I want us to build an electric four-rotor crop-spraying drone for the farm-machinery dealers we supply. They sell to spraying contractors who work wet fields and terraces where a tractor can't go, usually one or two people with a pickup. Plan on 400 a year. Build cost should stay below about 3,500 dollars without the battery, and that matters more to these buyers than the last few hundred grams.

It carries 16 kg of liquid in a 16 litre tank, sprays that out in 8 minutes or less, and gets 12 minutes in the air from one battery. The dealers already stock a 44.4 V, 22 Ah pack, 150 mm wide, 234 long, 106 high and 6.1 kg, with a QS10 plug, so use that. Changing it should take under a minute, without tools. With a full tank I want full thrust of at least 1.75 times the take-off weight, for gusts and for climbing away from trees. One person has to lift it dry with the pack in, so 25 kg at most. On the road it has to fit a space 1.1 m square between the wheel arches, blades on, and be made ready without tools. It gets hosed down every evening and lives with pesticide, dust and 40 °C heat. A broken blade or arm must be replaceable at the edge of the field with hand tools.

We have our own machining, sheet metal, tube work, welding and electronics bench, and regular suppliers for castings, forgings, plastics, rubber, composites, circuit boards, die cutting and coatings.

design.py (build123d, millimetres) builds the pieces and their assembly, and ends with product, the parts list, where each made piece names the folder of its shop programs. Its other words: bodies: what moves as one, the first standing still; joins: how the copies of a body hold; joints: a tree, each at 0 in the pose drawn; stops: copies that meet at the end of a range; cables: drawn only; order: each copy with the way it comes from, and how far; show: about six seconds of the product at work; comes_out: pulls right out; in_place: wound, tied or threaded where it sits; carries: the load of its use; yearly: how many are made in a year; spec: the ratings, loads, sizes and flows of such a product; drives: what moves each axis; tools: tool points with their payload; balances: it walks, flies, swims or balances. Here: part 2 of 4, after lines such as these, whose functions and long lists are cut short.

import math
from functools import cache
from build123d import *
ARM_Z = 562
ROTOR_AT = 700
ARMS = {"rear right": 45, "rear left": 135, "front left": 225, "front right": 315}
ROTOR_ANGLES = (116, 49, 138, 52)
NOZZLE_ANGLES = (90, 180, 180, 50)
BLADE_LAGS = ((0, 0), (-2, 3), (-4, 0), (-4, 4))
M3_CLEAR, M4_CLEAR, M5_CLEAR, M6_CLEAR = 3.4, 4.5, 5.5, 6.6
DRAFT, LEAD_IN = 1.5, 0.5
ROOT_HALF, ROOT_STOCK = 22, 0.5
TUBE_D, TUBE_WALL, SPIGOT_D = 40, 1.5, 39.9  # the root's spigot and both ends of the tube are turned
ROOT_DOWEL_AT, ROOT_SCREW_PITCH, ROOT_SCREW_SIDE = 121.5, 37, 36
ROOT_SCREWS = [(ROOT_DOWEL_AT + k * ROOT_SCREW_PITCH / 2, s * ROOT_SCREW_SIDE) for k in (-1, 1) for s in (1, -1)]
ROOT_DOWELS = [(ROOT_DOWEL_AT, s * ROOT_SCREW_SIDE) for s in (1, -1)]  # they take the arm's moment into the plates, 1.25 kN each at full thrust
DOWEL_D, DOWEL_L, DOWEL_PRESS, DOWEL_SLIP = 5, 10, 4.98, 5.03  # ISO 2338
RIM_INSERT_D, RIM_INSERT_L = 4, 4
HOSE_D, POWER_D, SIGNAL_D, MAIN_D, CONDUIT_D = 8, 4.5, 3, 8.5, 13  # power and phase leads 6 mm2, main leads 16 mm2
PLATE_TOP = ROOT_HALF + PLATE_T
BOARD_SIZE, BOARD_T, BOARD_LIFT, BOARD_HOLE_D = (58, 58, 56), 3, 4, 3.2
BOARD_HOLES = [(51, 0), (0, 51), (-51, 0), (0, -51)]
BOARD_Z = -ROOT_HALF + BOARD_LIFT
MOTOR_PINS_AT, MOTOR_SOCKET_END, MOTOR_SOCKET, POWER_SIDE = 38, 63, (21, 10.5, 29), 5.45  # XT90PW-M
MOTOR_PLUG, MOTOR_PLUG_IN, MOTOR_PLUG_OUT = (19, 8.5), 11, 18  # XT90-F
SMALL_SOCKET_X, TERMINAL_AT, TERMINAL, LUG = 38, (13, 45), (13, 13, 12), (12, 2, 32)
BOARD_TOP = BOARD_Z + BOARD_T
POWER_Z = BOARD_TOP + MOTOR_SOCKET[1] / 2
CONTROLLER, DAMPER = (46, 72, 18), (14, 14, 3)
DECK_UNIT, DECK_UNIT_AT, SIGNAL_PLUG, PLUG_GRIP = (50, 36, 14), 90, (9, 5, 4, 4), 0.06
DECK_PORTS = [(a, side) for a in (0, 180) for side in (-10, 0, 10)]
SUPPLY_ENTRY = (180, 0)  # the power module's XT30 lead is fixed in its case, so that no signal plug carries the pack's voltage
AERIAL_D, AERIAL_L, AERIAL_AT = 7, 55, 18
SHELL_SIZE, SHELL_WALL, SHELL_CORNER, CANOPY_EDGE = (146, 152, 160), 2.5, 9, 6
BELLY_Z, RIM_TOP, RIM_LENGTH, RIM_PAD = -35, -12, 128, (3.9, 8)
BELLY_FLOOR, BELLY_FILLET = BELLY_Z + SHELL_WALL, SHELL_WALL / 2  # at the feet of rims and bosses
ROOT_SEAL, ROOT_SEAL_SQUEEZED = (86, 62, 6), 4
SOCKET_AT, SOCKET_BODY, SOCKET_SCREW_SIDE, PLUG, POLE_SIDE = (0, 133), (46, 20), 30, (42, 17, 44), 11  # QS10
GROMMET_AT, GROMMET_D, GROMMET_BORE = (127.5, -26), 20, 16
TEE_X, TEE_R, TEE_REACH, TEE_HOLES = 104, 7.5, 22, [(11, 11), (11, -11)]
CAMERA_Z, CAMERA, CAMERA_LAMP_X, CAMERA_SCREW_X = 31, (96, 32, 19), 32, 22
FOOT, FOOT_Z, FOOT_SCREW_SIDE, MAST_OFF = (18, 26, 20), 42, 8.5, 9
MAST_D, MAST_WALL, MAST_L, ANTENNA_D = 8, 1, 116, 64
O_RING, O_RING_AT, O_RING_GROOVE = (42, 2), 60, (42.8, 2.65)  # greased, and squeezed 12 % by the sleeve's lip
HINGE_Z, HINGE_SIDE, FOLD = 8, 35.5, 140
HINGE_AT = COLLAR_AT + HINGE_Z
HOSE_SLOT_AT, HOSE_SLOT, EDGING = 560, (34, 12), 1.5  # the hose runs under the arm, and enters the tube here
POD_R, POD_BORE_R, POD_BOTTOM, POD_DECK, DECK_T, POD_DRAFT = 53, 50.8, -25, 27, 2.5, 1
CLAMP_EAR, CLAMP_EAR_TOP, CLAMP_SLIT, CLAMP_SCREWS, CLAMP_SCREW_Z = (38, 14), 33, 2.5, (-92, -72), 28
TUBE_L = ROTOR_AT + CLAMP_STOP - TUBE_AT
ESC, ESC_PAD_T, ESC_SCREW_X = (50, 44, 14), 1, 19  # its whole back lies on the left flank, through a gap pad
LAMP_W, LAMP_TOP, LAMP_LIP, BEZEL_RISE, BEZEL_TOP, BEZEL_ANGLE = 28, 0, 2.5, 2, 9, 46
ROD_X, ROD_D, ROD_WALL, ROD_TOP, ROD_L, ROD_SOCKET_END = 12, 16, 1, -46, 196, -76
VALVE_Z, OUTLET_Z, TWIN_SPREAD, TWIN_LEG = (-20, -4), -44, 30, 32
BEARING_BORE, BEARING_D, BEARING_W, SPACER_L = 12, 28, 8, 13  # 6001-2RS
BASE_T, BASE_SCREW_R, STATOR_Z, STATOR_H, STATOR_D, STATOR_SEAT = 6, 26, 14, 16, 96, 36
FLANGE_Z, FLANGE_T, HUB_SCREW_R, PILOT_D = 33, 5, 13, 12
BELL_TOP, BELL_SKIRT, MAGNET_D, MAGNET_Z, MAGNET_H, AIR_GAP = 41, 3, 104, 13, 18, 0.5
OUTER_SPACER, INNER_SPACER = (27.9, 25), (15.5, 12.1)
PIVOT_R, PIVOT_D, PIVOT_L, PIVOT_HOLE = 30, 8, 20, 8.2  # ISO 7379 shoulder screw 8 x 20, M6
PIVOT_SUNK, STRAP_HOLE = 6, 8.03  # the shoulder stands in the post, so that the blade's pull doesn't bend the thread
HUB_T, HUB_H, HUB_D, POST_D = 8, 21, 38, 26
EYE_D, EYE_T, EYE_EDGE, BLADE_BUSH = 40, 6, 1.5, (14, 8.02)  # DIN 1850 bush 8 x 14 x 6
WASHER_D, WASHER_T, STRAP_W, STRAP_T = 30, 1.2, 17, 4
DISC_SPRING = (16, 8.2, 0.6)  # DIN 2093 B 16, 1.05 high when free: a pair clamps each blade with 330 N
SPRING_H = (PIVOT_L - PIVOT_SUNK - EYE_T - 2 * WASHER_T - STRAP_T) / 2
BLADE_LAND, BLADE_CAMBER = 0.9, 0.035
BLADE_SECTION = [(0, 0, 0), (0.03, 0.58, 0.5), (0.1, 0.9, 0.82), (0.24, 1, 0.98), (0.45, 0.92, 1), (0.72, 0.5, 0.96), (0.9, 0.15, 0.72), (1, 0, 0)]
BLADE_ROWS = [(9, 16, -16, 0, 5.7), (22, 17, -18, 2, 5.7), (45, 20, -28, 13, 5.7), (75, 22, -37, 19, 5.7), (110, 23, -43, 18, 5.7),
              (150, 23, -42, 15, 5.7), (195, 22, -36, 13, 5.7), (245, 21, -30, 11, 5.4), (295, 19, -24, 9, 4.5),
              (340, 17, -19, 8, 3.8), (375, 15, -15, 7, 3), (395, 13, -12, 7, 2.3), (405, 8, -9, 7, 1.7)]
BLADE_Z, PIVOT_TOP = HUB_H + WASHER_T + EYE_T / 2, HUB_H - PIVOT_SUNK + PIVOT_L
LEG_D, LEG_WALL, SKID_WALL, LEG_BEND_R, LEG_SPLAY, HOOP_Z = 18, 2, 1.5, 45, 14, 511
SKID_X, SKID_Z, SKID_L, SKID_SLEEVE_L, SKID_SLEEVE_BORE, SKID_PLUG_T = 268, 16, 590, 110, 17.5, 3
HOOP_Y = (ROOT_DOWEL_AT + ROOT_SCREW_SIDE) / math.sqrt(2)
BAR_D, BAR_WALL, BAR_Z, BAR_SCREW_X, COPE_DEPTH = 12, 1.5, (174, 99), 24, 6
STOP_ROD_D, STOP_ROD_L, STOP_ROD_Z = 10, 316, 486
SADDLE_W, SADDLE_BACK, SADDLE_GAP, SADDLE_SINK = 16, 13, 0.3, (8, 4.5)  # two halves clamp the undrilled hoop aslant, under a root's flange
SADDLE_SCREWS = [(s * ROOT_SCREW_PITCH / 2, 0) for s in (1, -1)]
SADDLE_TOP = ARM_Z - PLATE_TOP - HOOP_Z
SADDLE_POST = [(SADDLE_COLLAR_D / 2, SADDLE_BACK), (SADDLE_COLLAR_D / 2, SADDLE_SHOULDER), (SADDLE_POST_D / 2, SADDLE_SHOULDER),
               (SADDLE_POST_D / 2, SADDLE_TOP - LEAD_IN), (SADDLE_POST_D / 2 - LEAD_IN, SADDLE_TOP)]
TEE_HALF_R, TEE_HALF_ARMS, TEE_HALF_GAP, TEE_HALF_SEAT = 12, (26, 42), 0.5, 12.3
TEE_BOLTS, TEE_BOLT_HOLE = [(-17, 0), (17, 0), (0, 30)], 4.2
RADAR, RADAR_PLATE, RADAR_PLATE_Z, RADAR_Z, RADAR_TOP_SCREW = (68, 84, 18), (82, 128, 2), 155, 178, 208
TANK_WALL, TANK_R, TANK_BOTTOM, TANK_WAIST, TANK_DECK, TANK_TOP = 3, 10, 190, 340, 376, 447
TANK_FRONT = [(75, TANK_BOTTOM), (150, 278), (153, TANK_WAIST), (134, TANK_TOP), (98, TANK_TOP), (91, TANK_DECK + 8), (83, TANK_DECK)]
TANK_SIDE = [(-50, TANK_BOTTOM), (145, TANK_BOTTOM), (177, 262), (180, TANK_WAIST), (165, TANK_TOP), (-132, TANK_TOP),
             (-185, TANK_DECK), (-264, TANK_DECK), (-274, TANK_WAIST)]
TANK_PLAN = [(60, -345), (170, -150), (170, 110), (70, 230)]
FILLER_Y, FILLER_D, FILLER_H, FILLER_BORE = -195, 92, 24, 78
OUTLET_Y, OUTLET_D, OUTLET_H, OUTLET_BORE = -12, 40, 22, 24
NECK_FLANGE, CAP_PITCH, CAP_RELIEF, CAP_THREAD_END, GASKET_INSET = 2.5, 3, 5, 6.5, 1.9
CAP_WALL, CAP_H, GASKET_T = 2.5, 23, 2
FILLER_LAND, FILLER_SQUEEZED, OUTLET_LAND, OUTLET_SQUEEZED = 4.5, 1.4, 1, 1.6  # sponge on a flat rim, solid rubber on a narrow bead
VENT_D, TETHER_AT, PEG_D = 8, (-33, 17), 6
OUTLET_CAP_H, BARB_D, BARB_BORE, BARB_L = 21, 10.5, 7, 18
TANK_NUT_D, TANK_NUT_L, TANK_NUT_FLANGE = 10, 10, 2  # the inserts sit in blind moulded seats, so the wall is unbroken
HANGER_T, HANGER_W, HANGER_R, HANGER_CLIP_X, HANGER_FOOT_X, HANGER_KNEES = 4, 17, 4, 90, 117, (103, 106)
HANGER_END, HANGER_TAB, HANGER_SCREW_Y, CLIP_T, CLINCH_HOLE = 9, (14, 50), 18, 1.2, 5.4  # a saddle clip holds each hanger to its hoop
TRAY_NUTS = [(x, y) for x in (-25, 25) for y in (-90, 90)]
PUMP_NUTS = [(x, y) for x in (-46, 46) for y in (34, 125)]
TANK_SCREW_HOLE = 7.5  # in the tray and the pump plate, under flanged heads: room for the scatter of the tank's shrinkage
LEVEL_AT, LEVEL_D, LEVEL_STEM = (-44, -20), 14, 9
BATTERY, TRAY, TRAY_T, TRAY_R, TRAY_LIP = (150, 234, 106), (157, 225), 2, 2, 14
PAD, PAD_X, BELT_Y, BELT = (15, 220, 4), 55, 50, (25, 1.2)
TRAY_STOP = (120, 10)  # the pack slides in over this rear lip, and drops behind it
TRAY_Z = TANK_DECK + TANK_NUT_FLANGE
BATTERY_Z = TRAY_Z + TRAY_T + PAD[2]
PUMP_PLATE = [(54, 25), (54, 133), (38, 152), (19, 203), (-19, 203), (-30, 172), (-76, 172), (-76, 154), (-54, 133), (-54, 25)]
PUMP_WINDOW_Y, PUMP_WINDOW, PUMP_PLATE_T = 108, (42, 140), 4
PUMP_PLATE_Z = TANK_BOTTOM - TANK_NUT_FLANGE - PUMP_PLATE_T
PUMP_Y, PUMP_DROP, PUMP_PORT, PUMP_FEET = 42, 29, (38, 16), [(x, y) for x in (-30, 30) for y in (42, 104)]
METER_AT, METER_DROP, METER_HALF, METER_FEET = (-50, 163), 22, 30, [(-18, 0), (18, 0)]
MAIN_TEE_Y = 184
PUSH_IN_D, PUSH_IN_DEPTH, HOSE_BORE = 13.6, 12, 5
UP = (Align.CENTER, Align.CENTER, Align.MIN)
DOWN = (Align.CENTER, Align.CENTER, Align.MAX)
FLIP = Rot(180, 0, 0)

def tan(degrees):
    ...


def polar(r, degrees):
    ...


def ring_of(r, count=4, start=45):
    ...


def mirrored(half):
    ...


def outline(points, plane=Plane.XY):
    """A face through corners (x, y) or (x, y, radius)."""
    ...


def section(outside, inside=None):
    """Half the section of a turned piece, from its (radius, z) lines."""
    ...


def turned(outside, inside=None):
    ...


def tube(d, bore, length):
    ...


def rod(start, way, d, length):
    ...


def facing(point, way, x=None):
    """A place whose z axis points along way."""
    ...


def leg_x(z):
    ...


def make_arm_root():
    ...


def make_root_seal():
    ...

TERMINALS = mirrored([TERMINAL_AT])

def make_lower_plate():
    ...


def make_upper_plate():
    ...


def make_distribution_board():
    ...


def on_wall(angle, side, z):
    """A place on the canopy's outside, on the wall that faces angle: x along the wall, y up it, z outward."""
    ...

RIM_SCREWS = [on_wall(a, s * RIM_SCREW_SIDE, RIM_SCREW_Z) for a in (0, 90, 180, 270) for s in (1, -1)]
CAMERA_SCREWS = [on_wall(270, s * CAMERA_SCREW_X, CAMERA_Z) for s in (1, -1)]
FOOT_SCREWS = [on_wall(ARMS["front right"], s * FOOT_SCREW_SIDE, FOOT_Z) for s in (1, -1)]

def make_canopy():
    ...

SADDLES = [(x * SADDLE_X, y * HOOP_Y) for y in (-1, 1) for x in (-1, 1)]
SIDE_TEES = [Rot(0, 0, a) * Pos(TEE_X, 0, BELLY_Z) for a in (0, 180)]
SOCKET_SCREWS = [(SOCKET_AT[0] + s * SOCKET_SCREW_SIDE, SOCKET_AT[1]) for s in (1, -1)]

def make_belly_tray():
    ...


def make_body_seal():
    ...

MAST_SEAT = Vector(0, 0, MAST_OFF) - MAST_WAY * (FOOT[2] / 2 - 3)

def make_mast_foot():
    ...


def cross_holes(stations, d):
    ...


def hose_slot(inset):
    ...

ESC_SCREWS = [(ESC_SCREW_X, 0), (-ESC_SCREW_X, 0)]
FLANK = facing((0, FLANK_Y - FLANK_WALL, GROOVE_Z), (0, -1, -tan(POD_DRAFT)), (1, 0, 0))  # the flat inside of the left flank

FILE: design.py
def make_inner_spacer():
    return tube(*INNER_SPACER, SPACER_L)


# ---- Propeller
PIVOTS = [(PIVOT_R, 0), (-PIVOT_R, 0)]


def hub_sketch():
    with BuildSketch() as s:
        SlotCenterToCenter(2 * PIVOT_R, POST_D)
        Circle(HUB_D / 2)
        fillet([v for v in s.vertices() if abs(v.X) < HUB_D / 2], 8)
    return s.sketch


def make_propeller_hub():
    with BuildPart() as p:
        extrude(hub_sketch(), HUB_T)
        with Locations(*PIVOTS):
            Cylinder(POST_D / 2, HUB_H, align=UP)
            Hole(6 / 2)
        with Locations(*((*at, HUB_H) for at in PIVOTS)):
            Hole(PIVOT_D / 2, PIVOT_SUNK)
        Hole(PILOT_D / 2)
        with Locations(*ring_of(HUB_SCREW_R)):
            Hole(M4_CLEAR / 2)
    return p.part


def make_propeller_strap():
    with BuildPart() as p:
        with BuildSketch():
            SlotCenterToCenter(2 * PIVOT_R, STRAP_W)
        extrude(amount=STRAP_T)
        with Locations(*PIVOTS):
            Hole(STRAP_HOLE / 2)
    return p.part


def make_thrust_washer():
    return tube(WASHER_D, PIVOT_HOLE, WASHER_T)


def blade_line(row, side, hand, shares=BLADE_SECTION):
    """Points from leading to trailing edge: on the upper (1) or lower (-1) face, or on the camber line (0)."""
    x, lead, trail, twist, thick = row
    grown = min(twist / 7, 1)
    camber = BLADE_CAMBER * (lead - trail) * grown
    points = []
    for s, foil, neck in shares:
        y = lead + (trail - lead) * s
        half = (BLADE_LAND + (thick - BLADE_LAND) * (grown * foil + (1 - grown) * neck)) / 2
        points.append((x, hand * y, y * tan(twist) + 4 * camber * s * (1 - s) + side * half))
    return points


def blade_section(row, hand):
    spacing = [math.sqrt(s) for s, *_ in BLADE_SECTION]
    upper, lower = (Edge.make_spline(blade_line(row, side, hand), parameters=spacing) for side in (1, -1))
    return Wire([upper, Edge.make_line(upper @ 1, lower @ 1), lower, Edge.make_line(lower @ 0, upper @ 0)])


@cache
def make_blade_ccw():
    r, half = EYE_D / 2, EYE_T / 2
    with BuildPart() as p:
        add(Solid.make_loft([blade_section(row, 1) for row in BLADE_ROWS]))
        revolve(section([(r - 0.1, -half, EYE_EDGE), (r, 0), (r - 0.1, half, EYE_EDGE)]), Axis.Z)
        Hole(BLADE_BUSH[0] / 2)
    return p.part


def make_blade_cw():
    with BuildPart() as p:
        add(mirror(make_blade_ccw(), Plane.XZ, mode=Mode.PRIVATE))
    return p.part


# ---- Landing gear: x across the craft, z from the floor
LEG_WAY = Vector(-tan(LEG_SPLAY), 0, 1).normalized()
LEG_FOOT = Vector(SKID_X, 0, SKID_Z) + LEG_WAY * LEG_D / 2
FOOT_BOLTS = [Pos(s * SKID_X, 0, SKID_Z) * Rot(0, -s * LEG_SPLAY, 0) * facing((0, 0, TEE_BOLTS[2][1]), (1, 0, 0)) for s in (1, -1)]
STOP_ROD_X = leg_x(HOOP_Z) - LEG_BEND_R * tan(45 - LEG_SPLAY / 2) + math.sqrt(LEG_BEND_R ** 2 - (LEG_BEND_R - HOOP_Z + STOP_ROD_Z) ** 2)
STOP_ROD_SCREWS = [facing((s * STOP_ROD_X, 0, STOP_ROD_Z), (0, 1, 0)) for s in (1, -1)]  # from behind, in the neutral plane of the hoop's bends
SKID_HOLES = [y + x for y in (-HOOP_Y, HOOP_Y) for x, _ in TEE_BOLTS[:2]]


def make_leg_hoop():
    with BuildPart() as p:
        with BuildLine(Plane.XZ):
            FilletPolyline(*mirrored([(LEG_FOOT.X, LEG_FOOT.Z), (leg_x(HOOP_Z), HOOP_Z)]), radius=LEG_BEND_R)
        with BuildSketch(Plane(LEG_FOOT, z_dir=LEG_WAY)):
            Circle(LEG_D / 2)
            Circle(LEG_D / 2 - LEG_WALL, mode=Mode.SUBTRACT)
        sweep()
        with Locations(*FOOT_BOLTS, *STOP_ROD_SCREWS):
            Cylinder(TEE_BOLT_HOLE / 2, 2 * LEG_D, mode=Mode.SUBTRACT)
    return p.part


def bar_half(z):
    return leg_x(z) - COPE_DEPTH + 2


def cross_bar(z):
    """A tube along x, coped to both legs."""
    with BuildPart() as p:
        add(rod((-bar_half(z), 0, 0), (1, 0, 0), BAR_D, 2 * bar_half(z)))
        add(rod((-bar_half(z), 0, 0), (1, 0, 0), BAR_D - 2 * BAR_WALL, 2 * bar_half(z)), mode=Mode.SUBTRACT)
        for s in (1, -1):
            with Locations(facing((s * leg_x(z), 0, 0), (s * LEG_WAY.X, 0, LEG_WAY.Z))):
                Cylinder(LEG_D / 2, 4 * LEG_D, mode=Mode.SUBTRACT)
            add(rod((s * BAR_SCREW_X, -BAR_D, 0), (0, 1, 0), M3_CLEAR, 2 * BAR_D), mode=Mode.SUBTRACT)
    return p.part


def make_upper_bar():
    return cross_bar(BAR_Z[0])


def make_lower_bar():
    return cross_bar(BAR_Z[1])


def make_stop_rod():
    with BuildPart() as p:
        Cylinder(STOP_ROD_D / 2, STOP_ROD_L)
        add([rod((0, -STOP_ROD_D, s * STOP_ROD_X), (0, 1, 0), 4, 2 * STOP_ROD_D) for s in (1, -1)], mode=Mode.SUBTRACT)
    return p.part


def saddle_sketch():
    with BuildSketch() as s:
        SlotCenterToCenter(ROOT_SCREW_PITCH, SADDLE_W)
    return s.sketch


def make_leg_saddle():
    """Half of a clamp, above the axis of the hoop, which crosses it at 45 degrees."""
    with BuildPart() as p:
        extrude(Pos(0, 0, SADDLE_GAP) * saddle_sketch(), SADDLE_BACK - SADDLE_GAP)
        with Locations(*((*at, SADDLE_BACK) for at in SADDLE_SCREWS)):
            CounterBoreHole(M4_CLEAR / 2, SADDLE_SINK[0] / 2, SADDLE_SINK[1])
        with Locations(facing((0, 0, 0), (1, -1, 0))):
            Cylinder(LEG_D / 2, 2 * ROOT_SCREW_PITCH, mode=Mode.SUBTRACT)
    return p.part


def make_mirrored_leg_saddle():
    with BuildPart() as p:
        add(mirror(make_leg_saddle(), Plane.XZ, mode=Mode.PRIVATE))
    return p.part


def make_saddle_post():
    with BuildPart() as p:
        revolve(section(SADDLE_POST), Axis.Z)
        with Locations((0, 0, SADDLE_TOP)):
            Hole(M4_CLEAR / 2)
    return p.part


def make_skid():
    with BuildPart() as p:
        Cylinder(LEG_D / 2, SKID_L - 2 * SKID_PLUG_T)
        Hole(LEG_D / 2 - SKID_WALL)
        add(cross_holes(SKID_HOLES, TEE_BOLT_HOLE), mode=Mode.SUBTRACT)
    return p.part


def make_skid_sleeve():
    return tube(2 * SKID_Z, SKID_SLEEVE_BORE, SKID_SLEEVE_L)


def tee_bores(r):
    along, up = TEE_HALF_ARMS
    return [rod((-along - 5, 0, 0), (1, 0, 0), 2 * r, 2 * along + 10), rod((0, 0, 0), (0, 1, 0), 2 * r, up + 5)]


def make_tee_half():
    """The skid runs along x, the leg up y."""
    along, up = TEE_HALF_ARMS
    r = TEE_HALF_R
    with BuildPart() as p:
        add(tee_bores(r))
        with Locations(*((*at, LEG_D / 2) for at in TEE_BOLTS)):
            Cone(5, 4.6, TEE_HALF_SEAT - LEG_D / 2, align=UP)
        extrude(outline(mirrored([(along, -2 * r), (along, up)]), Plane.XY.offset(TEE_HALF_GAP)), r + 1, taper=2, mode=Mode.INTERSECT)
        add(tee_bores(LEG_D / 2), mode=Mode.SUBTRACT)
        with Locations(*((*at, LEG_D / 2 - 1) for at in TEE_BOLTS)):
            Cone(M4_CLEAR / 2 - 0.1, M4_CLEAR / 2, TEE_HALF_SEAT - LEG_D / 2 + 1, align=UP, mode=Mode.SUBTRACT)
    return p.part


RADAR_HOLES = [(s * BAR_SCREW_X, z - RADAR_PLATE_Z) for z in (RADAR_TOP_SCREW, *BAR_Z) for s in (1, -1)]


def make_radar_plate():
    with BuildPart() as p:
        with BuildSketch():
            RectangleRounded(*RADAR_PLATE[:2], 4)
            with Locations(*RADAR_HOLES):
                Circle(M3_CLEAR / 2, mode=Mode.SUBTRACT)
        extrude(amount=RADAR_PLATE[2])
    return p.part


# ---- Tank and what it carries: in the craft's own frame
def neck_lines(d, height, bore, land):
    """A neck, z = 0 on the tank's outside: a spigot that centres it, the flange that is spin-welded, relief, thread and sealing rim."""
    r, spigot = d / 2, bore / 2 + TANK_WALL
    outside = [(spigot - 0.5, -TANK_WALL), (spigot, 0.5 - TANK_WALL), (spigot, 0), (r + 3, 0), (r + 3, NECK_FLANGE), (r - 2, NECK_FLANGE),
               (r - 2, NECK_FLANGE + CAP_RELIEF), (r, NECK_FLANGE + CAP_RELIEF), (r, height - 2.5), (bore / 2 + land, height)]
    return outside, [(bore / 2, -TANK_WALL), (bore / 2, height)]


def make_filler_neck():
    return turned(*neck_lines(FILLER_D, FILLER_H, FILLER_BORE, FILLER_LAND))


def make_outlet_neck():
    return turned(*neck_lines(OUTLET_D, OUTLET_H, OUTLET_BORE, OUTLET_LAND))


FILLER = Pos(0, FILLER_Y, TANK_DECK)
OUTLET = Pos(0, OUTLET_Y, TANK_BOTTOM) * FLIP
HANGER_NUTS = [(x * HANGER_FOOT_X, y * HOOP_Y) for y in (-1, 1) for x in (-1, 1)]
TANK_NUTS = [*(Pos(*at, TANK_TOP) for at in HANGER_NUTS), *(Pos(*at, TANK_DECK) for at in TRAY_NUTS), *(Pos(*at, TANK_BOTTOM) * FLIP for at in PUMP_NUTS)]


@cache
def tank_form(inset):
    """The tank as a solid, inset from its outside."""
    with BuildPart() as p:
        with BuildSketch(Plane.XZ):
            add(outline(mirrored(TANK_FRONT)))
            offset(amount=-TANK_R, kind=Kind.INTERSECTION)
        extrude(amount=300, both=True)
        with BuildSketch(Plane.YZ):
            add(outline(TANK_SIDE))
            offset(amount=-TANK_R, kind=Kind.INTERSECTION)
        extrude(amount=300, both=True, mode=Mode.INTERSECT)
        with BuildSketch(Plane.XY.offset(TANK_WAIST)):
            add(outline(mirrored(TANK_PLAN)))
            offset(amount=-TANK_R, kind=Kind.INTERSECTION)
        extrude(amount=160, both=True, taper=3, mode=Mode.INTERSECT)
        offset(amount=TANK_R - inset, kind=Kind.ARC)
    return p.part


def insert_seat(wall):
    """The room of an insert, or that and the wall which closes over it."""
    r, end = TANK_NUT_D / 2 + wall, -TANK_NUT_L - wall
    return turned([(r, end, wall) if wall else (r, end), (r, 0)])


def tank_room():
    with BuildPart() as p:
        add(tank_form(TANK_WALL))
        with Locations(*TANK_NUTS):
            add(insert_seat(TANK_WALL), mode=Mode.SUBTRACT)
    return p.part


def make_tank():
    with BuildPart() as p:
        add(tank_form(0))
        add(tank_room(), mode=Mode.SUBTRACT)
        with Locations(*TANK_NUTS):
            add(insert_seat(0), mode=Mode.SUBTRACT)
        for at, d in ((FILLER, FILLER_BORE + 2 * TANK_WALL), (OUTLET, OUTLET_BORE + 2 * TANK_WALL), (Pos(*LEVEL_AT, TANK_BOTTOM), LEVEL_D)):
            with Locations(at):
                Cylinder(d / 2, 4 * TANK_WALL, mode=Mode.SUBTRACT)
    return p.part


def cap_section(d, height, blank):
    """A screw cap whose ceiling is z = 0; the blank is moulded with stock for the thread."""
    r, rim, seat = d / 2, CAP_WALL - height, d / 2 - GASKET_INSET
    turned_bore = [(seat, -GASKET_T), (r + 0.2, -GASKET_T), (r + 0.2, -CAP_THREAD_END), (r, -CAP_THREAD_END), (r, rim)]
    return outline([(0, 0), (seat, 0), *([(seat - rim * tan(0.6), rim)] if blank else turned_bore), (r + CAP_WALL + 0.2, rim), (r + CAP_WALL - 0.2, CAP_WALL, 2), (0, CAP_WALL)], Plane.XZ)


def make_filler_cap(blank=False):
    with BuildPart() as p:
        revolve(cap_section(FILLER_D, CAP_H, blank), Axis.Z)
        with Locations((*TETHER_AT, CAP_WALL)):
            Cone(PEG_D / 2 + 0.1, PEG_D / 2, 3, align=UP)
        with Locations((*TETHER_AT, 0)):
            Cone(1.6, 1.4, 3.5, align=UP, mode=Mode.SUBTRACT)
        Hole(VENT_D / 2)
    return p.part


def make_cap_gasket():
    return tube(FILLER_D - 2 * GASKET_INSET + 0.3, FILLER_BORE - 2, GASKET_T)


def make_vent_plug():
    """Stands on the cap's top, with a breather hole; its tether runs along x to a ring on the peg."""
    reach = math.hypot(*TETHER_AT)
    with BuildPart() as p:
        with BuildSketch():
            Circle(10)
            Rectangle(reach, 5, align=(Align.MIN, Align.CENTER))
            with Locations((reach, 0)):
                Circle(7.5)
                Circle(PEG_D / 2 - 0.1, mode=Mode.SUBTRACT)
            with Locations((-11, 0)):
                Circle(4)
        extrude(amount=2)
        barb = [(VENT_D / 2 - 0.3, -6), (VENT_D / 2 + 0.6, -CAP_WALL - 0.6), (VENT_D / 2 + 0.1, -CAP_WALL)]
        revolve(section([*barb, (VENT_D / 2 + 0.2, 0), (7, 0), (7, 2), (6, 8), (4.5, 9.5)]), Axis.Z)
        revolve(section([(2.2, -6), (2, 7), (0.8, 7), (0.8, 9.5)]), Axis.Z, mode=Mode.SUBTRACT)
    return p.part


def make_outlet_cap(blank=False):
    with BuildPart() as p:
        revolve(cap_section(OUTLET_D, OUTLET_CAP_H, blank), Axis.Z)
        revolve(section([(BARB_D / 2 + 0.3, CAP_WALL), (BARB_D / 2, CAP_WALL + BARB_L - 2), (BARB_D / 2 - 0.7, CAP_WALL + BARB_L)]), Axis.Z)
        Cone(BARB_BORE / 2 + 0.3, BARB_BORE / 2, CAP_WALL + BARB_L, align=UP, mode=Mode.SUBTRACT)
    return p.part


HANGER_TOP = HOOP_Z - LEG_D / 2 - HANGER_T / 2
HANGER_FOOT = TANK_TOP + TANK_NUT_FLANGE + HANGER_T / 2
HANGER_LINE = [(HANGER_CLIP_X - HANGER_TAB[0] / 2, HANGER_TOP), (HANGER_KNEES[0], HANGER_TOP), (HANGER_KNEES[1], HANGER_FOOT), (HANGER_FOOT_X + HANGER_END, HANGER_FOOT)]
CLIP_SCREWS = [(HANGER_CLIP_X, s * HANGER_SCREW_Y) for s in (1, -1)]
HANGER_HOLES = [*(((*at, HANGER_TOP), CLINCH_HOLE) for at in CLIP_SCREWS), ((HANGER_FOOT_X, 0, HANGER_FOOT), M5_CLEAR)]


def bent_strip(line, radius, thick, width):
    """Sheet of one thickness about a middle line in the XZ plane."""
    with BuildPart() as p:
        with BuildLine(Plane.XZ):
            FilletPolyline(*line, radius=radius + thick / 2)
        start, way = Vector(line[0][0], 0, line[0][1]), Vector(line[1][0] - line[0][0], 0, line[1][1] - line[0][1])
        with BuildSketch(Plane(start, x_dir=(0, 1, 0), z_dir=way)):
            Rectangle(width, thick)
        sweep()
    return p.part


def make_tank_hanger():
    with BuildPart() as p:
        add(bent_strip(HANGER_LINE, HANGER_R, HANGER_T, HANGER_W))
        with Locations((HANGER_CLIP_X, 0, HANGER_TOP)):
            Box(*HANGER_TAB, HANGER_T)
        for at, d in HANGER_HOLES:
            with Locations(at):
                Cylinder(d / 2, 2 * HANGER_T, mode=Mode.SUBTRACT)
    return p.part


TRAY_WINDOW = (64, 140)


def make_battery_tray():
    side = (TRAY[0] - TRAY_T) / 2
    with BuildPart() as p:
        add(bent_strip(mirrored([(side, TRAY_LIP), (side, TRAY_T / 2)]), TRAY_R, TRAY_T, TRAY[1]))
        rear = TRAY[1] / 2 + TRAY_R + TRAY_T / 2
        add(bent_strip([(rear - TRAY_LIP, TRAY_T / 2), (rear, TRAY_T / 2), (rear, TRAY_STOP[1])], TRAY_R, TRAY_T, TRAY_STOP[0]).rotate(Axis.Z, 90))
        with BuildSketch():
            RectangleRounded(*TRAY_WINDOW, 10)
            with Locations(*TRAY_NUTS):
                Circle(TANK_SCREW_HOLE / 2)
        extrude(amount=TRAY_T, mode=Mode.SUBTRACT)
    return p.part


PUMP_SCREWS = [(x, PUMP_Y + y) for x, y in PUMP_FEET]
METER_SCREWS = [(METER_AT[0] + x, METER_AT[1] + y) for x, y in METER_FEET]
MAIN_TEE_SCREWS = [(y, MAIN_TEE_Y + x) for x, y in TEE_HOLES]


def pump_plate_sketch():
    with BuildSketch() as s:
        add(outline([(*at, 6) for at in PUMP_PLATE]))
        with Locations((0, PUMP_WINDOW_Y)):
            RectangleRounded(*PUMP_WINDOW, 10, mode=Mode.SUBTRACT)
        with Locations(*PUMP_NUTS):
            Circle(TANK_SCREW_HOLE / 2, mode=Mode.SUBTRACT)
    return s.sketch


def make_pump_plate():
    with BuildPart() as p:
        extrude(pump_plate_sketch(), PUMP_PLATE_T)
        with Locations(*PUMP_SCREWS):
            Hole(4 / 2)
        with Locations(*METER_SCREWS, *MAIN_TEE_SCREWS):
            Hole(3 / 2)
    return p.part


# ---- Standard parts
CAP_HEADS = {3: (5.5, 2.5), 4: (7, 3), 5: (8.5, 4), 6: (10, 5)}
BUTTON_HEADS = {2.5: (4.7, 1.4, 1.5), 3: (5.7, 1.65, 2), 4: (7.6, 2.2, 2.5), 5: (9.5, 2.75, 3)}
FLANGED_HEADS = {5: (11.8, 1)}  # ISO 7380-2
LOCK_NUTS = {3: (5.5, 2.4, 4), 4: (7, 3.2, 5), 5: (8, 4.7, 6.2)}
SHOULDER_SCREWS, SHOULDER_PLAY = {6: (5, 9.5, 10, 4.5, 3), 8: (6, 11, 13, 5.5, 4)}, 0.03  # ISO 7379, f9 as coated


def screw(d, length, head, key):
    """head: the (radius, z) line of the head, from the shank up."""
    with BuildPart() as p:
        revolve(section([(0.38 * d, -length), (d / 2, 0.12 * d - length), *head]), Axis.Z)
        with BuildSketch(Plane.XY.offset(head[-1][1])):
            RegularPolygon(key / 2, 6, major_radius=False)
        extrude(amount=-0.5 * key, mode=Mode.SUBTRACT)
    return p.part


@cache
def cap_screw(d, length):
    across, key = CAP_HEADS[d]
    return screw(d, length, [(d / 2, 0), (across / 2, 0), (across / 2, 0.9 * d), (0.45 * across, d)], key)


@cache
def button_screw(d, length):
    across, high, key = BUTTON_HEADS[d]
    return screw(d, length, [(d / 2, 0), (across / 2, 0), (across / 2, 0.15 * high), (0.38 * across, 0.65 * high), (0.62 * key, high)], key)


@cache
def flanged_screw(d, length):
    (across, thick), (_, high, key) = FLANGED_HEADS[d], BUTTON_HEADS[d]
    return screw(d, length, [(d / 2, 0), (across / 2, 0), (across / 2, thick), (0.37 * across, thick), (0.28 * across, 0.75 * high), (0.62 * key, high)], key)


@cache
def sunk_screw(length):
    return screw(3, length, [(1.5, -1.86), (3.36, 0)], 2)


@cache
def tapping_screw(length):
    with BuildPart() as p:
        revolve(section([(0.3, -length), (1.45, 2.3 - length), (1.45, 0), (2.75, 0), (2.75, 1.4), (1.8, 2.4)]), Axis.Z)
        with Locations((0, 0, 2.4)):
            for angle in (0, 90):
                Box(3, 0.7, 1.4, rotation=(0, 0, angle), align=DOWN, mode=Mode.SUBTRACT)
    return p.part


@cache
def lock_nut(d):
    flats, body, high = LOCK_NUTS[d]
    with BuildPart() as p:
        with BuildSketch():
            RegularPolygon(flats / 2, 6, major_radius=False)
        extrude(amount=body)
        Cylinder(0.45 * flats, high, align=UP)
        Hole(d / 2)
    return p.part


def shoulder_screw(d, length):
    size, threaded, across, high, key = SHOULDER_SCREWS[d]
    r = (d - SHOULDER_PLAY) / 2
    return screw(size, length + threaded, [(size / 2, -length), (r, -length), (r, 0), (across / 2, 0), (across / 2, high - 0.5), (across / 2 - 0.5, high)], key)


def make_set_screw():
    return screw(3, 5, [(1.5, 0)], 1.5)


def heat_set_insert(d, length):
    return turned([(d / 2, -length), (d / 2, 0)], [((d - 1) / 2, -length), ((d - 1) / 2, 0)])


def make_tank_nut():
    """Its knurl and barbs are drawn plain"""
    r, floor = TANK_NUT_D / 2, 1.5 - TANK_NUT_L
    return turned([(r, -TANK_NUT_L), (r, 0), (r + 2, 0), (r + 2, TANK_NUT_FLANGE)], [(0, -TANK_NUT_L), (0, floor), (2.5, floor), (2.5, TANK_NUT_FLANGE)])


def make_dowel():
    r = DOWEL_D / 2
    return turned([(r - LEAD_IN, 0), (r, LEAD_IN), (r, DOWEL_L - LEAD_IN), (r - LEAD_IN, DOWEL_L)])


def make_clinch_nut():
    return turned([(CLINCH_HOLE / 2, -0.9), (CLINCH_HOLE / 2, 0), (3.95, 0), (3.95, 2)], [(2, -0.9), (2, 2)])


def make_disc_spring():
    """As fitted, with its inner edge on z = 0."""
    outer, inner, thick = DISC_SPRING
    return turned([(outer / 2, SPRING_H - thick), (outer / 2, SPRING_H)], [(inner / 2, 0), (inner / 2, thick)])


def make_o_ring():
    bore, cord = O_RING
    with BuildPart() as p:
        Torus((bore + cord) / 2, cord / 2)
    return p.part


def make_hanger_clip():
    """About the axis of the hoop, which runs along x."""
    r = LEG_D / 2
    with BuildPart() as p:
        with BuildSketch(Plane.YZ):
            with Locations((0, -r)):
                Rectangle(HANGER_TAB[1], CLIP_T, align=(Align.CENTER, Align.MIN))
            for reach, mode in ((r + CLIP_T, Mode.ADD), (r, Mode.SUBTRACT)):
                Circle(reach, mode=mode)
                Rectangle(2 * reach, r, align=(Align.CENTER, Align.MAX), mode=mode)
            with Locations((0, -r)):
                Rectangle(HANGER_TAB[1], r, align=(Align.CENTER, Align.MAX), mode=Mode.SUBTRACT)
        extrude(amount=HANGER_TAB[0] / 2, both=True)
        with Locations(*((0, y) for _, y in CLIP_SCREWS)):
            Hole(M4_CLEAR / 2)
    return p.part


def cable_tie(d, lead_d, width, thick):
    """Round a tube along z and the lead that lies on its -y side, with the head on +y."""
    with BuildPart() as p:
        for grow, mode in ((thick, Mode.ADD), (0, Mode.SUBTRACT)):
            big, small, apart = d / 2 + grow, lead_d / 2 + grow, (d + lead_d) / 2
            slant = math.degrees(math.asin((big - small) / apart))
            with BuildSketch():
                Circle(big)
                with Locations((0, -apart)):
                    Circle(small)
                x, y = polar(small, -slant)
                add(outline(mirrored([(x, y - apart), polar(big, -slant)])))
            extrude(amount=width / 2, both=True, mode=mode)
        with Locations((0, d / 2 + thick / 2)):
            Box(1.5 * width, width, 1.5 * width, align=(Align.CENTER, Align.MIN, Align.CENTER))
    return p.part


def grommet(hole, bore, wall):
    r = hole / 2
    return turned([(r + 2, -2), (r + 2, 0), (r, 0), (r, wall), (r + 2, wall), (r + 1, wall + 2)], [(bore / 2, -2), (bore / 2, wall + 2)])


def make_hose_grommet():
    """Bent to the tube, in whose frame it is drawn."""
    bore = TUBE_D - 2 * TUBE_WALL
    with BuildPart() as p:
        add(tube(TUBE_D + 2 * EDGING, bore - 2 * EDGING, TUBE_L))
        add(hose_slot(-EDGING), mode=Mode.INTERSECT)
        add([hose_slot(EDGING), tube(TUBE_D, bore, TUBE_L) - hose_slot(0)], mode=Mode.SUBTRACT)
    return p.part

def make_skid_plug():
    r = LEG_D / 2 - SKID_WALL + 0.25
    return turned([(r - 0.8, -12), (r, -11), (r, 0), (SKID_Z - 1, 0), (SKID_Z - 1, SKID_PLUG_T - 1), (SKID_Z - 2, SKID_PLUG_T)])


# ---- Bought units
def block(size, radius=0):
    with BuildPart() as p:
        Box(*size, align=UP)
        if radius:
            fillet(p.edges().filter_by(Axis.Z), radius)
            chamfer(p.faces().sort_by(Axis.Z)[-1].edges(), min(radius / 2, 1))
    return p.part


def port(size, angle, side):
    """The mouth of a socket in the wall of a case that faces angle: x along the wall, y up, z outward."""
    return Rot(0, 0, angle) * facing((size[1 if angle % 180 else 0] / 2, side, size[2] / 2), (1, 0, 0), (0, 1, 0))


@cache
def make_signal_plug(grip=0):
    wide, high, inside, outside = SIGNAL_PLUG
    with BuildPart() as p:
        with BuildSketch(Plane.XY.offset(-inside)):
            Rectangle(wide - grip, high - grip)
            with Locations((0, high / 2)):
                Rectangle(3, 2)
        extrude(amount=inside + outside)
    return p.part


def cased_board(size, ports):
    with BuildPart() as p:
        add(block(size, 3))
        add([port(size, *at) * make_signal_plug(PLUG_GRIP) for at in ports], mode=Mode.SUBTRACT)
    return p.part


def make_flight_controller():
    return cased_board(CONTROLLER, [*((a, side) for a in (0, 180) for side in (-24, -12, 0, 12, 24)), (90, 0), (270, -10), (270, 10)])


def make_deck_unit():
    return cased_board(DECK_UNIT, DECK_PORTS)


def make_power_module():
    return cased_board(DECK_UNIT, [at for at in DECK_PORTS if at != SUPPLY_ENTRY])


def make_motor_socket():
    """Its mouth is z = 0."""
    with BuildPart() as p:
        Box(*MOTOR_SOCKET, align=DOWN)
        Box(*(v - PLUG_GRIP for v in MOTOR_PLUG), MOTOR_PLUG_IN, align=DOWN, mode=Mode.SUBTRACT)
        add(motor_plug_key(PLUG_GRIP))
    return p.part


def motor_plug_key(grip):
    """The two bevelled corners that let the plug in one way only."""
    x, y = (v / 2 for v in MOTOR_PLUG)
    with BuildPart() as p:
        for s in (1, -1):
            extrude(outline([(x, s * y), (x - 2.5 - grip, s * y), (x, s * (y - 2.5 - grip))]), MOTOR_PLUG_IN, dir=(0, 0, -1))
    return p.part


def make_motor_plug():
    with BuildPart() as p:
        Box(*MOTOR_PLUG, MOTOR_PLUG_IN, align=DOWN)
        add(motor_plug_key(0), mode=Mode.SUBTRACT)
        Box(MOTOR_SOCKET[0], MOTOR_SOCKET[1] - 0.5, MOTOR_PLUG_OUT, align=UP)
    return p.part


def make_main_terminal():
    with BuildPart() as p:
        add(block(TERMINAL))
        with Locations((0, 0, TERMINAL[2])):
            Hole(6 / 2, TERMINAL[2] - 1.5)
    return p.part


def make_cable_lug():
    """Lies on z = 0, with its barrel toward +y."""
    wide, thick, reach = LUG
    with BuildPart() as p:
        with BuildSketch():
            with Locations((0, reach / 2 - wide / 2)):
                SlotOverall(reach, wide, rotation=90)
        extrude(amount=thick)
        add(rod((0, reach, MAIN_D / 2), (0, -1, 0), MAIN_D, reach - wide))
        Hole(M6_CLEAR / 2)
    return p.part


def make_stator():
    """36 wound teeth on a yoke, with a spoked carrier."""
    with BuildPart() as p:
        with BuildSketch():
            Circle(33)
            Circle(29, mode=Mode.SUBTRACT)
            Circle(STATOR_SEAT / 2 + 3)
            with PolarLocations(25, 6):
                Rectangle(10, 4)
            with PolarLocations(STATOR_D / 2 - 8, 36):
                Rectangle(15.8, 3)
            Circle(STATOR_SEAT / 2 + 0.03, mode=Mode.SUBTRACT)
        extrude(amount=STATOR_H)
        with BuildSketch(Plane.XY.offset(-4)):
            with PolarLocations(40, 36):
                Rectangle(12, 5.4)
        extrude(amount=STATOR_H + 8)
    return p.part


def make_magnet_ring():
    """42 magnets in a steel ring."""
    bore = STATOR_D / 2 + AIR_GAP
    with BuildPart() as p:
        with BuildSketch():
            Circle(MAGNET_D / 2)
            Circle(bore + 2, mode=Mode.SUBTRACT)
            with PolarLocations(bore + 1.1, 42):
                Rectangle(2.2, 6)
        extrude(amount=MAGNET_H)
    return p.part


ESC_TAP = 8


def make_speed_controller():
    with BuildPart() as p:
        Box(*ESC, align=UP)
        with Locations(*ESC_SCREWS):
            Cylinder(3 / 2, ESC_TAP, align=UP, mode=Mode.SUBTRACT)
    return p.part


def make_gap_pad():
    with BuildPart() as p:
        Box(*ESC[:2], ESC_PAD_T, align=UP)
        with Locations(*ESC_SCREWS):
            Hole(M3_CLEAR / 2)
    return p.part


def make_pod_lamp():
    """Slides up into the pod's window: the lens outside the wall, a flange inside."""
    with BuildPart() as p:
        with Locations((0, 0, POD_BOTTOM)):
            add(tube(2 * POD_R + 4, 2 * POD_BORE_R - 10, LAMP_TOP - POD_BOTTOM - 0.1))
            Box(POD_R + 5, LAMP_W + 2 * LAMP_LIP, 30, align=(Align.MIN, Align.CENTER, Align.MIN), mode=Mode.INTERSECT)
            with BuildPart(mode=Mode.SUBTRACT):
                with Locations((0, 0, POD_BOTTOM)):
                    add(tube(2 * POD_R + 0.2, 2 * POD_BORE_R - 1.2, 30))
                Box(4 * POD_R, LAMP_W - 0.2, 4 * POD_R, mode=Mode.SUBTRACT)
    return p.part


CAP_THREAD_D, CAP_THREAD_L = 18, 6
NOZZLE_PORT, TWIN_FORK = 18, -34
TWIN_OUTLETS = [Pos(0, 0, TWIN_FORK) * Rot(s * TWIN_SPREAD, 0, 0) * Pos(0, 0, -TWIN_LEG) for s in (1, -1)]


def nozzle_body(end, valve, outlets):
    """z = 0 on the rod's end: a clamp socket with a push-in port for the hose inside, and the drip valve toward +x."""
    with BuildPart() as p:
        revolve(section([(9, end), (9, -6), (10.5, -4), (10.5, NOZZLE_PORT)]), Axis.Z)
        with Locations(facing((0, 0, valve), (1, 0, 0))):
            add(turned([(8, 3), (8, 10), (14, 12), (14, 25), (12, 28), (7, 28), (6, 35)]))
        add(tube(ROD_D, PUSH_IN_D, 20), mode=Mode.SUBTRACT)
        add(rod((0, 0, NOZZLE_PORT), (0, 0, -1), HOSE_D, PUSH_IN_DEPTH), mode=Mode.SUBTRACT)
        if outlets:
            with Locations((0, 0, end)):
                Sphere(10.5)
        for at in outlets:
            add(at * rod((0, 0, 0), (0, 0, 1), CAP_THREAD_D, TWIN_LEG - 3))
        for at in outlets:
            add(at * rod((0, 0, 0), (0, 0, 1), 4, TWIN_LEG), mode=Mode.SUBTRACT)
        add(rod((0, 0, end - bool(outlets)), (0, 0, 1), 4.5, 60), mode=Mode.SUBTRACT)
    return p.part


def make_single_nozzle():
    return nozzle_body(OUTLET_Z, VALVE_Z[0], [])


def make_twin_nozzle():
    return nozzle_body(TWIN_FORK, VALVE_Z[1], TWIN_OUTLETS)


def make_nozzle_cap():
    r = CAP_THREAD_D / 2
    with BuildPart() as p:
        revolve(section([(3.5, -20), (5, -15), (10, -14), (13.5, -8), (13.5, CAP_THREAD_L)], [(0.8, -20), (2, -14), (2, 0), (r, 0), (r, CAP_THREAD_L)]), Axis.Z)
        with Locations((15, 0, -2), (-15, 0, -2)):
            Box(7, 3, 13)
    return p.part


def make_push_in_tee():
    """Lies under z = 0: the run along y, the branch toward +x."""
    arms = [(0, 1, 0), (0, -1, 0), (1, 0, 0)]
    with BuildPart() as p:
        with Locations(*((*at, 0) for at in TEE_HOLES)):
            Cylinder(4, 6.5, align=DOWN)
            Hole(M3_CLEAR / 2, 20)
        add(rod((0, -TEE_REACH, -TEE_R), (0, 1, 0), 2 * TEE_R, 2 * TEE_REACH))
        add(rod((0, 0, -TEE_R), (1, 0, 0), 2 * TEE_R - 0.2, TEE_REACH))
        for way in arms:
            add(rod(Vector(0, 0, -TEE_R) + Vector(way) * 8, way, HOSE_D, TEE_REACH), mode=Mode.SUBTRACT)
        add(rod((0, -10, -TEE_R), (0, 1, 0), 6, 20), mode=Mode.SUBTRACT)
        add(rod((0, 0, -TEE_R), (1, 0, 0), 5.5, 10), mode=Mode.SUBTRACT)
    return p.part


def make_pump():
    """Hangs under z = 0, 123 x 76 x 53: head, crankcase and motor along y."""
    with BuildPart() as p:
        with Locations((0, 0, -PUMP_DROP)):
            Box(50, 50, 48, align=(Align.CENTER, Align.MIN, Align.CENTER))
        fillet(p.edges().filter_by(Axis.Y), 8)
        add(rod((0, 50, -PUMP_DROP), (0, 1, 0), 46, 73))
        for y in {y for _, y in PUMP_FEET}:
            with Locations((0, y, 0)):
                Box(70, 12, 4, align=DOWN)
                Box(24, 12, 10, align=DOWN)
        with Locations(*PUMP_FEET):
            Hole(M4_CLEAR / 2, 4)
        port = Vector(0, PUMP_PORT[1], -PUMP_DROP)
        add([rod(port, (1, 0, 0), 10.5, PUMP_PORT[0]), rod(port, (-1, 0, 0), PUSH_IN_D, PUMP_PORT[0])])
        add([rod(port, (1, 0, 0), 7, PUMP_PORT[0]), rod(port, (-1, 0, 0), 6, PUMP_PORT[0])], mode=Mode.SUBTRACT)
        add(rod(port - Vector(PUMP_PORT[0], 0), (1, 0, 0), HOSE_D, PUSH_IN_DEPTH), mode=Mode.SUBTRACT)
        with Locations(facing((0, 0, -PUMP_DROP), (0, 1, 0))):
            add(turned([(12, 30), (12, 46), (3.03, 46), (3.03, 56), (14, 56), (14, 104), (3.03, 104), (3.03, 123)]), mode=Mode.SUBTRACT)
    return p.part


def make_pump_rotor():
    with BuildPart() as p:
        revolve(section([(3, 34), (3, 56.1), (13.5, 56.1), (13.5, 103.9), (3, 103.9), (3, 112)]), Axis.Z)
        add(rod((1.5, 0, 34), (0, 0, 1), 16, 8))
    return p.part


def make_flowmeter():
    with BuildPart() as p:
        Box(44, 12, 3, align=DOWN)
        Box(12, 20, METER_DROP, align=DOWN)
        add(rod((0, -14, -METER_DROP), (0, 1, 0), 26, 28))
        add(rod((0, -METER_HALF, -METER_DROP), (0, 1, 0), PUSH_IN_D, 2 * METER_HALF))
        add(rod((0, -METER_HALF, -METER_DROP), (0, 1, 0), 6, 2 * METER_HALF), mode=Mode.SUBTRACT)
        add([rod((0, s * METER_HALF, -METER_DROP), (0, -s, 0), HOSE_D, PUSH_IN_DEPTH) for s in (1, -1)], mode=Mode.SUBTRACT)
        with Locations(*METER_FEET):
            Hole(M3_CLEAR / 2, 3)
    return p.part


def make_level_sensor():
    r = LEVEL_STEM / 2
    return turned([(1, -14), (r, -8), (r, 2), (9, 2), (9, 5), (6, 6), (6, 16)])


def make_sensor_seal():
    r, bore = LEVEL_D / 2 + 0.2, LEVEL_STEM / 2 - 0.2
    return turned([(r - 0.5, -6), (r + 0.7, -TANK_WALL), (r, -TANK_WALL), (r, 0), (r + 3, 0), (r + 3, 2)], [(bore, -6), (bore, 2)])


def make_strainer():
    """A mesh cup in a rubber washer."""
    with BuildPart() as p:
        revolve(section([(8, -22), (10.5, -GASKET_T), (OUTLET_D / 2 - GASKET_INSET, -GASKET_T), (OUTLET_D / 2 - GASKET_INSET, 0)],
                        [(0, -22), (0, -21), (7.2, -21), (9.7, -GASKET_T), (9.7, 0)]), Axis.Z)
        with Locations((0, 0, -22)):
            with GridLocations(3.4, 3.4, 3, 3):
                Box(2.6, 2.6, 4, mode=Mode.SUBTRACT)
    return p.part


def make_battery():
    with BuildPart() as p:
        add(block(BATTERY, 4))
        with Locations((0, BATTERY[1] / 2, BATTERY[2] / 2)):
            Box(84, 12, 14, align=(Align.CENTER, Align.MIN, Align.CENTER))
            Box(68, 7, 14, align=(Align.CENTER, Align.MIN, Align.CENTER), mode=Mode.SUBTRACT)
    return p.part


def make_battery_strap():
    """Round the pack and its tray; z = 0 is the tray's underside."""
    top = BATTERY_Z - TRAY_Z + BATTERY[2]
    with BuildPart() as p:
        with BuildSketch(Plane.XZ):
            inside = outline(mirrored([(TRAY[0] / 2, 0), (TRAY[0] / 2, TRAY_LIP), (BATTERY[0] / 2, top)]))
            add(inside)
            offset(amount=BELT[1])
            add(inside, mode=Mode.SUBTRACT)
        extrude(amount=BELT[0] / 2, both=True)
    return p.part


SOCKET_REACH = 14


def make_battery_socket():
    with BuildPart() as p:
        Box(*SOCKET_BODY, 2 * SOCKET_REACH)
        Box(2 * SOCKET_SCREW_SIDE + 8, SOCKET_BODY[1] + 3, 3, align=DOWN)
        with Locations((0, 0, -3)):
            Box(PLUG[0] - PLUG_GRIP, PLUG[1] - PLUG_GRIP, PLUG[2], align=DOWN, mode=Mode.SUBTRACT)
        with Locations((SOCKET_SCREW_SIDE, 0), (-SOCKET_SCREW_SIDE, 0)):
            Hole(M3_CLEAR / 2)
    return p.part


def make_radar():
    with BuildPart() as p:
        add(block(RADAR, 6))
        with Locations((0, 0, RADAR[2])):
            with GridLocations(RADAR[0] - 10, RADAR[1] - 24, 2, 2):
                Cylinder(2, 1.5, align=UP)
        with Locations(*RADAR_TAPS):
            Cylinder(3 / 2, 8, align=UP, mode=Mode.SUBTRACT)
    return p.part


RADAR_TAPS = [(x, y + RADAR_PLATE_Z - RADAR_Z) for x, y in RADAR_HOLES[:4]]
CAMERA_TAPS = [(s * CAMERA_SCREW_X, 0) for s in (1, -1)]
CAMERA_EYES = [(-CAMERA_LAMP_X, 0), (CAMERA_LAMP_X, 0)]


def make_nose_camera():
    with BuildPart() as p:
        with BuildSketch():
            SlotOverall(*CAMERA[:2])
            add(outline(mirrored([(25, 10), (20, 24)])))
        extrude(amount=CAMERA[2])
        chamfer(p.faces().sort_by(Axis.Z)[-1].edges(), 1.5)
        with Locations(*((*at, CAMERA[2]) for at in CAMERA_EYES)):
            Cylinder(9, 3, align=DOWN, mode=Mode.SUBTRACT)
        with Locations((0, 2, CAMERA[2])):
            Cone(5, 8, 4, align=DOWN, mode=Mode.SUBTRACT)
        with Locations(*CAMERA_TAPS):
            Cylinder(3 / 2, 8, align=UP, mode=Mode.SUBTRACT)
    return p.part


def make_antenna():
    r = ANTENNA_D / 2
    with BuildPart() as p:
        revolve(outline([(0, 0), (MAST_D / 2 + 0.05, 0), (MAST_D / 2 + 0.05, -8), (6, -8), (7, -1), (r, 0, 4), (r, 10, 5), (12, 14, 20), (0, 14)], Plane.XZ), Axis.Z)
    return p.part


# ---- Places
BODY = Pos(0, 0, ARM_Z)
ARM = [BODY * Rot(0, 0, a) for a in ARMS.values()]
POD = [at * Pos(ROTOR_AT, 0) for at in ARM]
MOTOR = [at * Pos(0, 0, POD_DECK) for at in POD]
ROTOR = [at * Rot(0, 0, turn - a) for at, turn, a in zip(MOTOR, ROTOR_ANGLES, ARMS.values())]
HUB = [at * Pos(0, 0, BELL_TOP) for at in ROTOR]
PIVOT = [at * Rot(0, 0, a) * Pos(PIVOT_R, 0) for at in HUB for a in (0, 180)]
BLADE = [at * Pos(0, 0, BLADE_Z) * Rot(0, 0, lag) for at, lag in zip(PIVOT, (v for pair in BLADE_LAGS for v in pair))]
NOZZLE = [at * Pos(ROD_X, 0, ROD_TOP - ROD_L) * Rot(0, 0, turn - a) for at, turn, a in zip(POD, NOZZLE_ANGLES, ARMS.values())]
HINGE = [at * Pos(HINGE_AT, -HINGE_SIDE) for at in ARM]
PLATE_SCREWS = [at * Pos(*screw) for at in ARM for screw in ROOT_SCREWS]
FREE_SCREWS = [at for at in PLATE_SCREWS if abs(at.position.Y) < abs(at.position.X)]
CLAMPS = [[Pos(x, y, HOOP_Z) * Rot(0, 0, 45 * hand) for x, y in SADDLES if hand * x * y > 0] for hand in (1, -1)]
INSIDE = Pos(0, 0, -SHELL_WALL) * FLIP
ESC_AT = FLANK * Pos(0, 0, ESC_PAD_T)
LUGS = [BODY * Pos(*at, BOARD_TOP + TERMINAL[2]) for at in TERMINALS]
CAMERA_AT = BODY * on_wall(270, 0, CAMERA_Z)
FOOT_AT = BODY * on_wall(ARMS["front right"], 0, FOOT_Z)
MAST_AT = Pos((FOOT_AT * Pos(MAST_SEAT)).position) * Rot(0, 0, ARMS["rear left"])
DECK = BODY * Pos(0, 0, PLATE_TOP)
CONTROLLER_AT = DECK * Pos(0, 0, DAMPER[2])
DECK_UNITS = {name: DECK * Rot(0, 0, a) * Pos(DECK_UNIT_AT, 0) for name, a in (("Power module-1", 180), ("Bus hub-1", 0), ("Receiver-1", 270))}
AERIALS = [DECK_UNITS["Receiver-1"] * facing((AERIAL_AT, s * DECK_UNIT[1] / 2, DECK_UNIT[2] / 2), (0, s, 0)) for s in (1, -1)]
PORTS = {"Flight controller-1": {"rear right": (0, 12), "rear left": (180, -12), "front left": (180, 12), "front right": (0, -12),
                                 "5 V in": (180, -24), "bus in": (0, 0), "radio in": (270, -10), "antenna": (270, 10)},
         "Power module-1": {"5 V out": (180, 10), "12 V out": (180, -10), "radio supply out": (0, 10)},
         "Bus hub-1": {"12 V in": (180, 10), "bus out": (180, 0), "radar": (180, -10), "pump": (0, 10), "flowmeter": (0, 0), "level": (0, -10)},
         "Receiver-1": {"radio out": (180, 10), "radio supply in": (0, -10), "camera": (0, 10)}}
PLUGS = {name: DECK_UNITS[case] * port(DECK_UNIT, *at) if case in DECK_UNITS else CONTROLLER_AT * port(CONTROLLER, *at)
         for case, ports in PORTS.items() for name, at in ports.items()}
FEET = [Pos(x * SKID_X, y * HOOP_Y, SKID_Z) * Rot(0, -x * LEG_SPLAY, 0) for y in (-1, 1) for x in (-1, 1)]
TEE_HALVES = [at * Rot(0, 0, a + 180 * (at.position.X < 0)) * Plane.YZ.location for at in FEET for a in (0, 180)]
SKID_ENDS = [facing((x * SKID_X, y * (SKID_L / 2 - SKID_PLUG_T), SKID_Z), (0, y, 0)) for y in (-1, 1) for x in (-1, 1)]
HANGERS = [Pos(0, y) * Rot(0, 0, 0 if x > 0 else 180) for x, y in HANGER_NUTS]
RADAR_FACE = facing((0, -HOOP_Y - BAR_D / 2, RADAR_PLATE_Z), (0, -1, 0), (1, 0, 0))
RADAR_AT = RADAR_FACE * Pos(0, RADAR_Z - RADAR_PLATE_Z, RADAR_PLATE[2])
CAP_AT = FILLER * Pos(0, 0, FILLER_H + FILLER_SQUEEZED)
OUTLET_CAP_AT = OUTLET * Pos(0, 0, OUTLET_H + OUTLET_SQUEEZED)
UNDER = Pos(0, 0, PUMP_PLATE_Z)
PUMP_AXIS = UNDER * facing((0, PUMP_Y, -PUMP_DROP), (0, 1, 0))
TEES = [*(BODY * at for at in SIDE_TEES), UNDER * Pos(0, MAIN_TEE_Y) * Rot(0, 0, 90)]
TAILS = [OUTLET_CAP_AT * facing((0, 0, CAP_WALL + BARB_L), (0, 0, -1)), UNDER * facing((PUMP_PORT[0], PUMP_Y + PUMP_PORT[1], -PUMP_DROP), (-1, 0, 0))]
SOCKET_PLACE = BODY * Pos(*SOCKET_AT, BELLY_Z)


def along(at, station):
    return at * Plane.YZ.offset(station).location


def on_flanks(at, station, radius):
    return [at * facing((station, s * radius, 0), (0, s, 0)) for s in (1, -1)]


def copies(places, piece):
    return [at * piece for at in places]


if __name__ == "__main__":
    bearing_outer, bearing_inner = tube(BEARING_D, 17.7, BEARING_W), tube(17.1, BEARING_BORE, BEARING_W)
    bearing_z = (0, BEARING_W + SPACER_L)
    ear = CLAMP_EAR[1] / 2 + 0.06
    assembly = Compound(children=[
        BODY * Pos(0, 0, -PLATE_TOP) * make_lower_plate(),  # Lower plate-1
        BODY * Pos(0, 0, ROOT_HALF) * make_upper_plate(),  # Upper plate-1
        *copies(ARM, make_arm_root()),  # Arm root
        *copies([at * Pos(*dowel) * side * Pos(0, 0, PLATE_TOP - DOWEL_L) for at in ARM for dowel in ROOT_DOWELS for side in (Pos(), FLIP)], make_dowel()),  # Root dowel
        *copies([at * Pos(0, 0, PLATE_TOP) for at in PLATE_SCREWS], cap_screw(4, 10)),  # Upper plate screw
        *copies([at * FLIP * Pos(0, 0, PLATE_TOP) for at in FREE_SCREWS], button_screw(4, 10)),  # Lower plate screw
        *copies([BODY * on_wall(a, 0, 0) * Pos(0, 0, -SHELL_WALL - ROOT_SEAL_SQUEEZED) for a in ARMS.values()], make_root_seal()),  # Root seal
        BODY * Pos(0, 0, BOARD_Z) * make_distribution_board(),  # Distribution board-1
        *copies([along(at, MOTOR_SOCKET_END) * Pos(0, POWER_Z) for at in ARM], make_motor_socket()),  # Motor socket
        *copies([along(at, MOTOR_SOCKET_END) * Pos(0, POWER_Z) for at in ARM], make_motor_plug()),  # Motor plug
        *copies([BODY * Pos(*at, BOARD_TOP) for at in TERMINALS], make_main_terminal()),  # Main terminal
        *copies(LUGS, make_cable_lug()),  # Cable lug
        *copies([at * Pos(0, 0, LUG[1]) for at in LUGS], cap_screw(6, 10)),  # Terminal screw
        *copies([BODY * Pos(*at, -ROOT_HALF) for at in BOARD_HOLES], tube(6, BOARD_HOLE_D, BOARD_LIFT)),  # Board spacer
        *copies([BODY * Pos(*at, BOARD_TOP) for at in BOARD_HOLES], cap_screw(3, 16)),  # Board screw
        *copies([BODY * Pos(*at, -PLATE_TOP) * FLIP for at in BOARD_HOLES], lock_nut(3)),  # Board nut
        *copies([DECK * at for at in GridLocations(CONTROLLER[0] - DAMPER[0] - 2, CONTROLLER[1] - DAMPER[1] - 2, 2, 2)], block(DAMPER)),  # Damping pad
        CONTROLLER_AT * make_flight_controller(),  # Flight controller-1
        DECK_UNITS["Power module-1"] * make_power_module(),  # Power module-1
        DECK_UNITS["Bus hub-1"] * make_deck_unit(),  # Bus hub-1
        DECK_UNITS["Receiver-1"] * make_deck_unit(),  # Receiver-1
        *copies(AERIALS, turned([(AERIAL_D / 2, 0), (AERIAL_D / 2, 12), (AERIAL_D / 2 - 1, AERIAL_L)])),  # Aerial
        *copies(PLUGS.values(), make_signal_plug()),  # Signal plug
        BODY * make_belly_tray(),  # Belly tray-1
        BODY * Pos(0, 0, BELLY_FLOOR) * make_body_seal(),  # Body seal-1
        BODY * Pos(*GROMMET_AT, BELLY_Z) * grommet(GROMMET_D, GROMMET_BORE, SHELL_WALL),  # Grommet-1
        SOCKET_PLACE * make_battery_socket(),  # Battery socket-1
        *copies([BODY * Pos(*at, BELLY_Z - 3) * FLIP for at in SOCKET_SCREWS], tapping_screw(9.5)),  # Battery socket screw
        BODY * make_canopy(),  # Canopy-1
        *copies([BODY * at * Pos(0, 0, -SHELL_WALL) for at in RIM_SCREWS], heat_set_insert(RIM_INSERT_D, RIM_INSERT_L)),  # Rim insert
        *copies([BODY * at for at in RIM_SCREWS], button_screw(3, 6)),  # Canopy screw
        CAMERA_AT * make_nose_camera(),  # Nose camera-1
        *copies([CAMERA_AT * Pos(*at, CAMERA[2] - 3) for at in CAMERA_EYES], turned([(9, 0), (9, 2), (6, 3.5)])),  # Nose lamp
        *copies([BODY * at * INSIDE for at in CAMERA_SCREWS], button_screw(3, 8)),  # Camera screw
        FOOT_AT * make_mast_foot(),  # Mast foot-1
        *copies([BODY * at * INSIDE for at in FOOT_SCREWS], button_screw(3, 10)),  # Foot screw
        FOOT_AT * Pos(0, 0, FOOT[0]) * make_set_screw(),  # Mast set screw-1
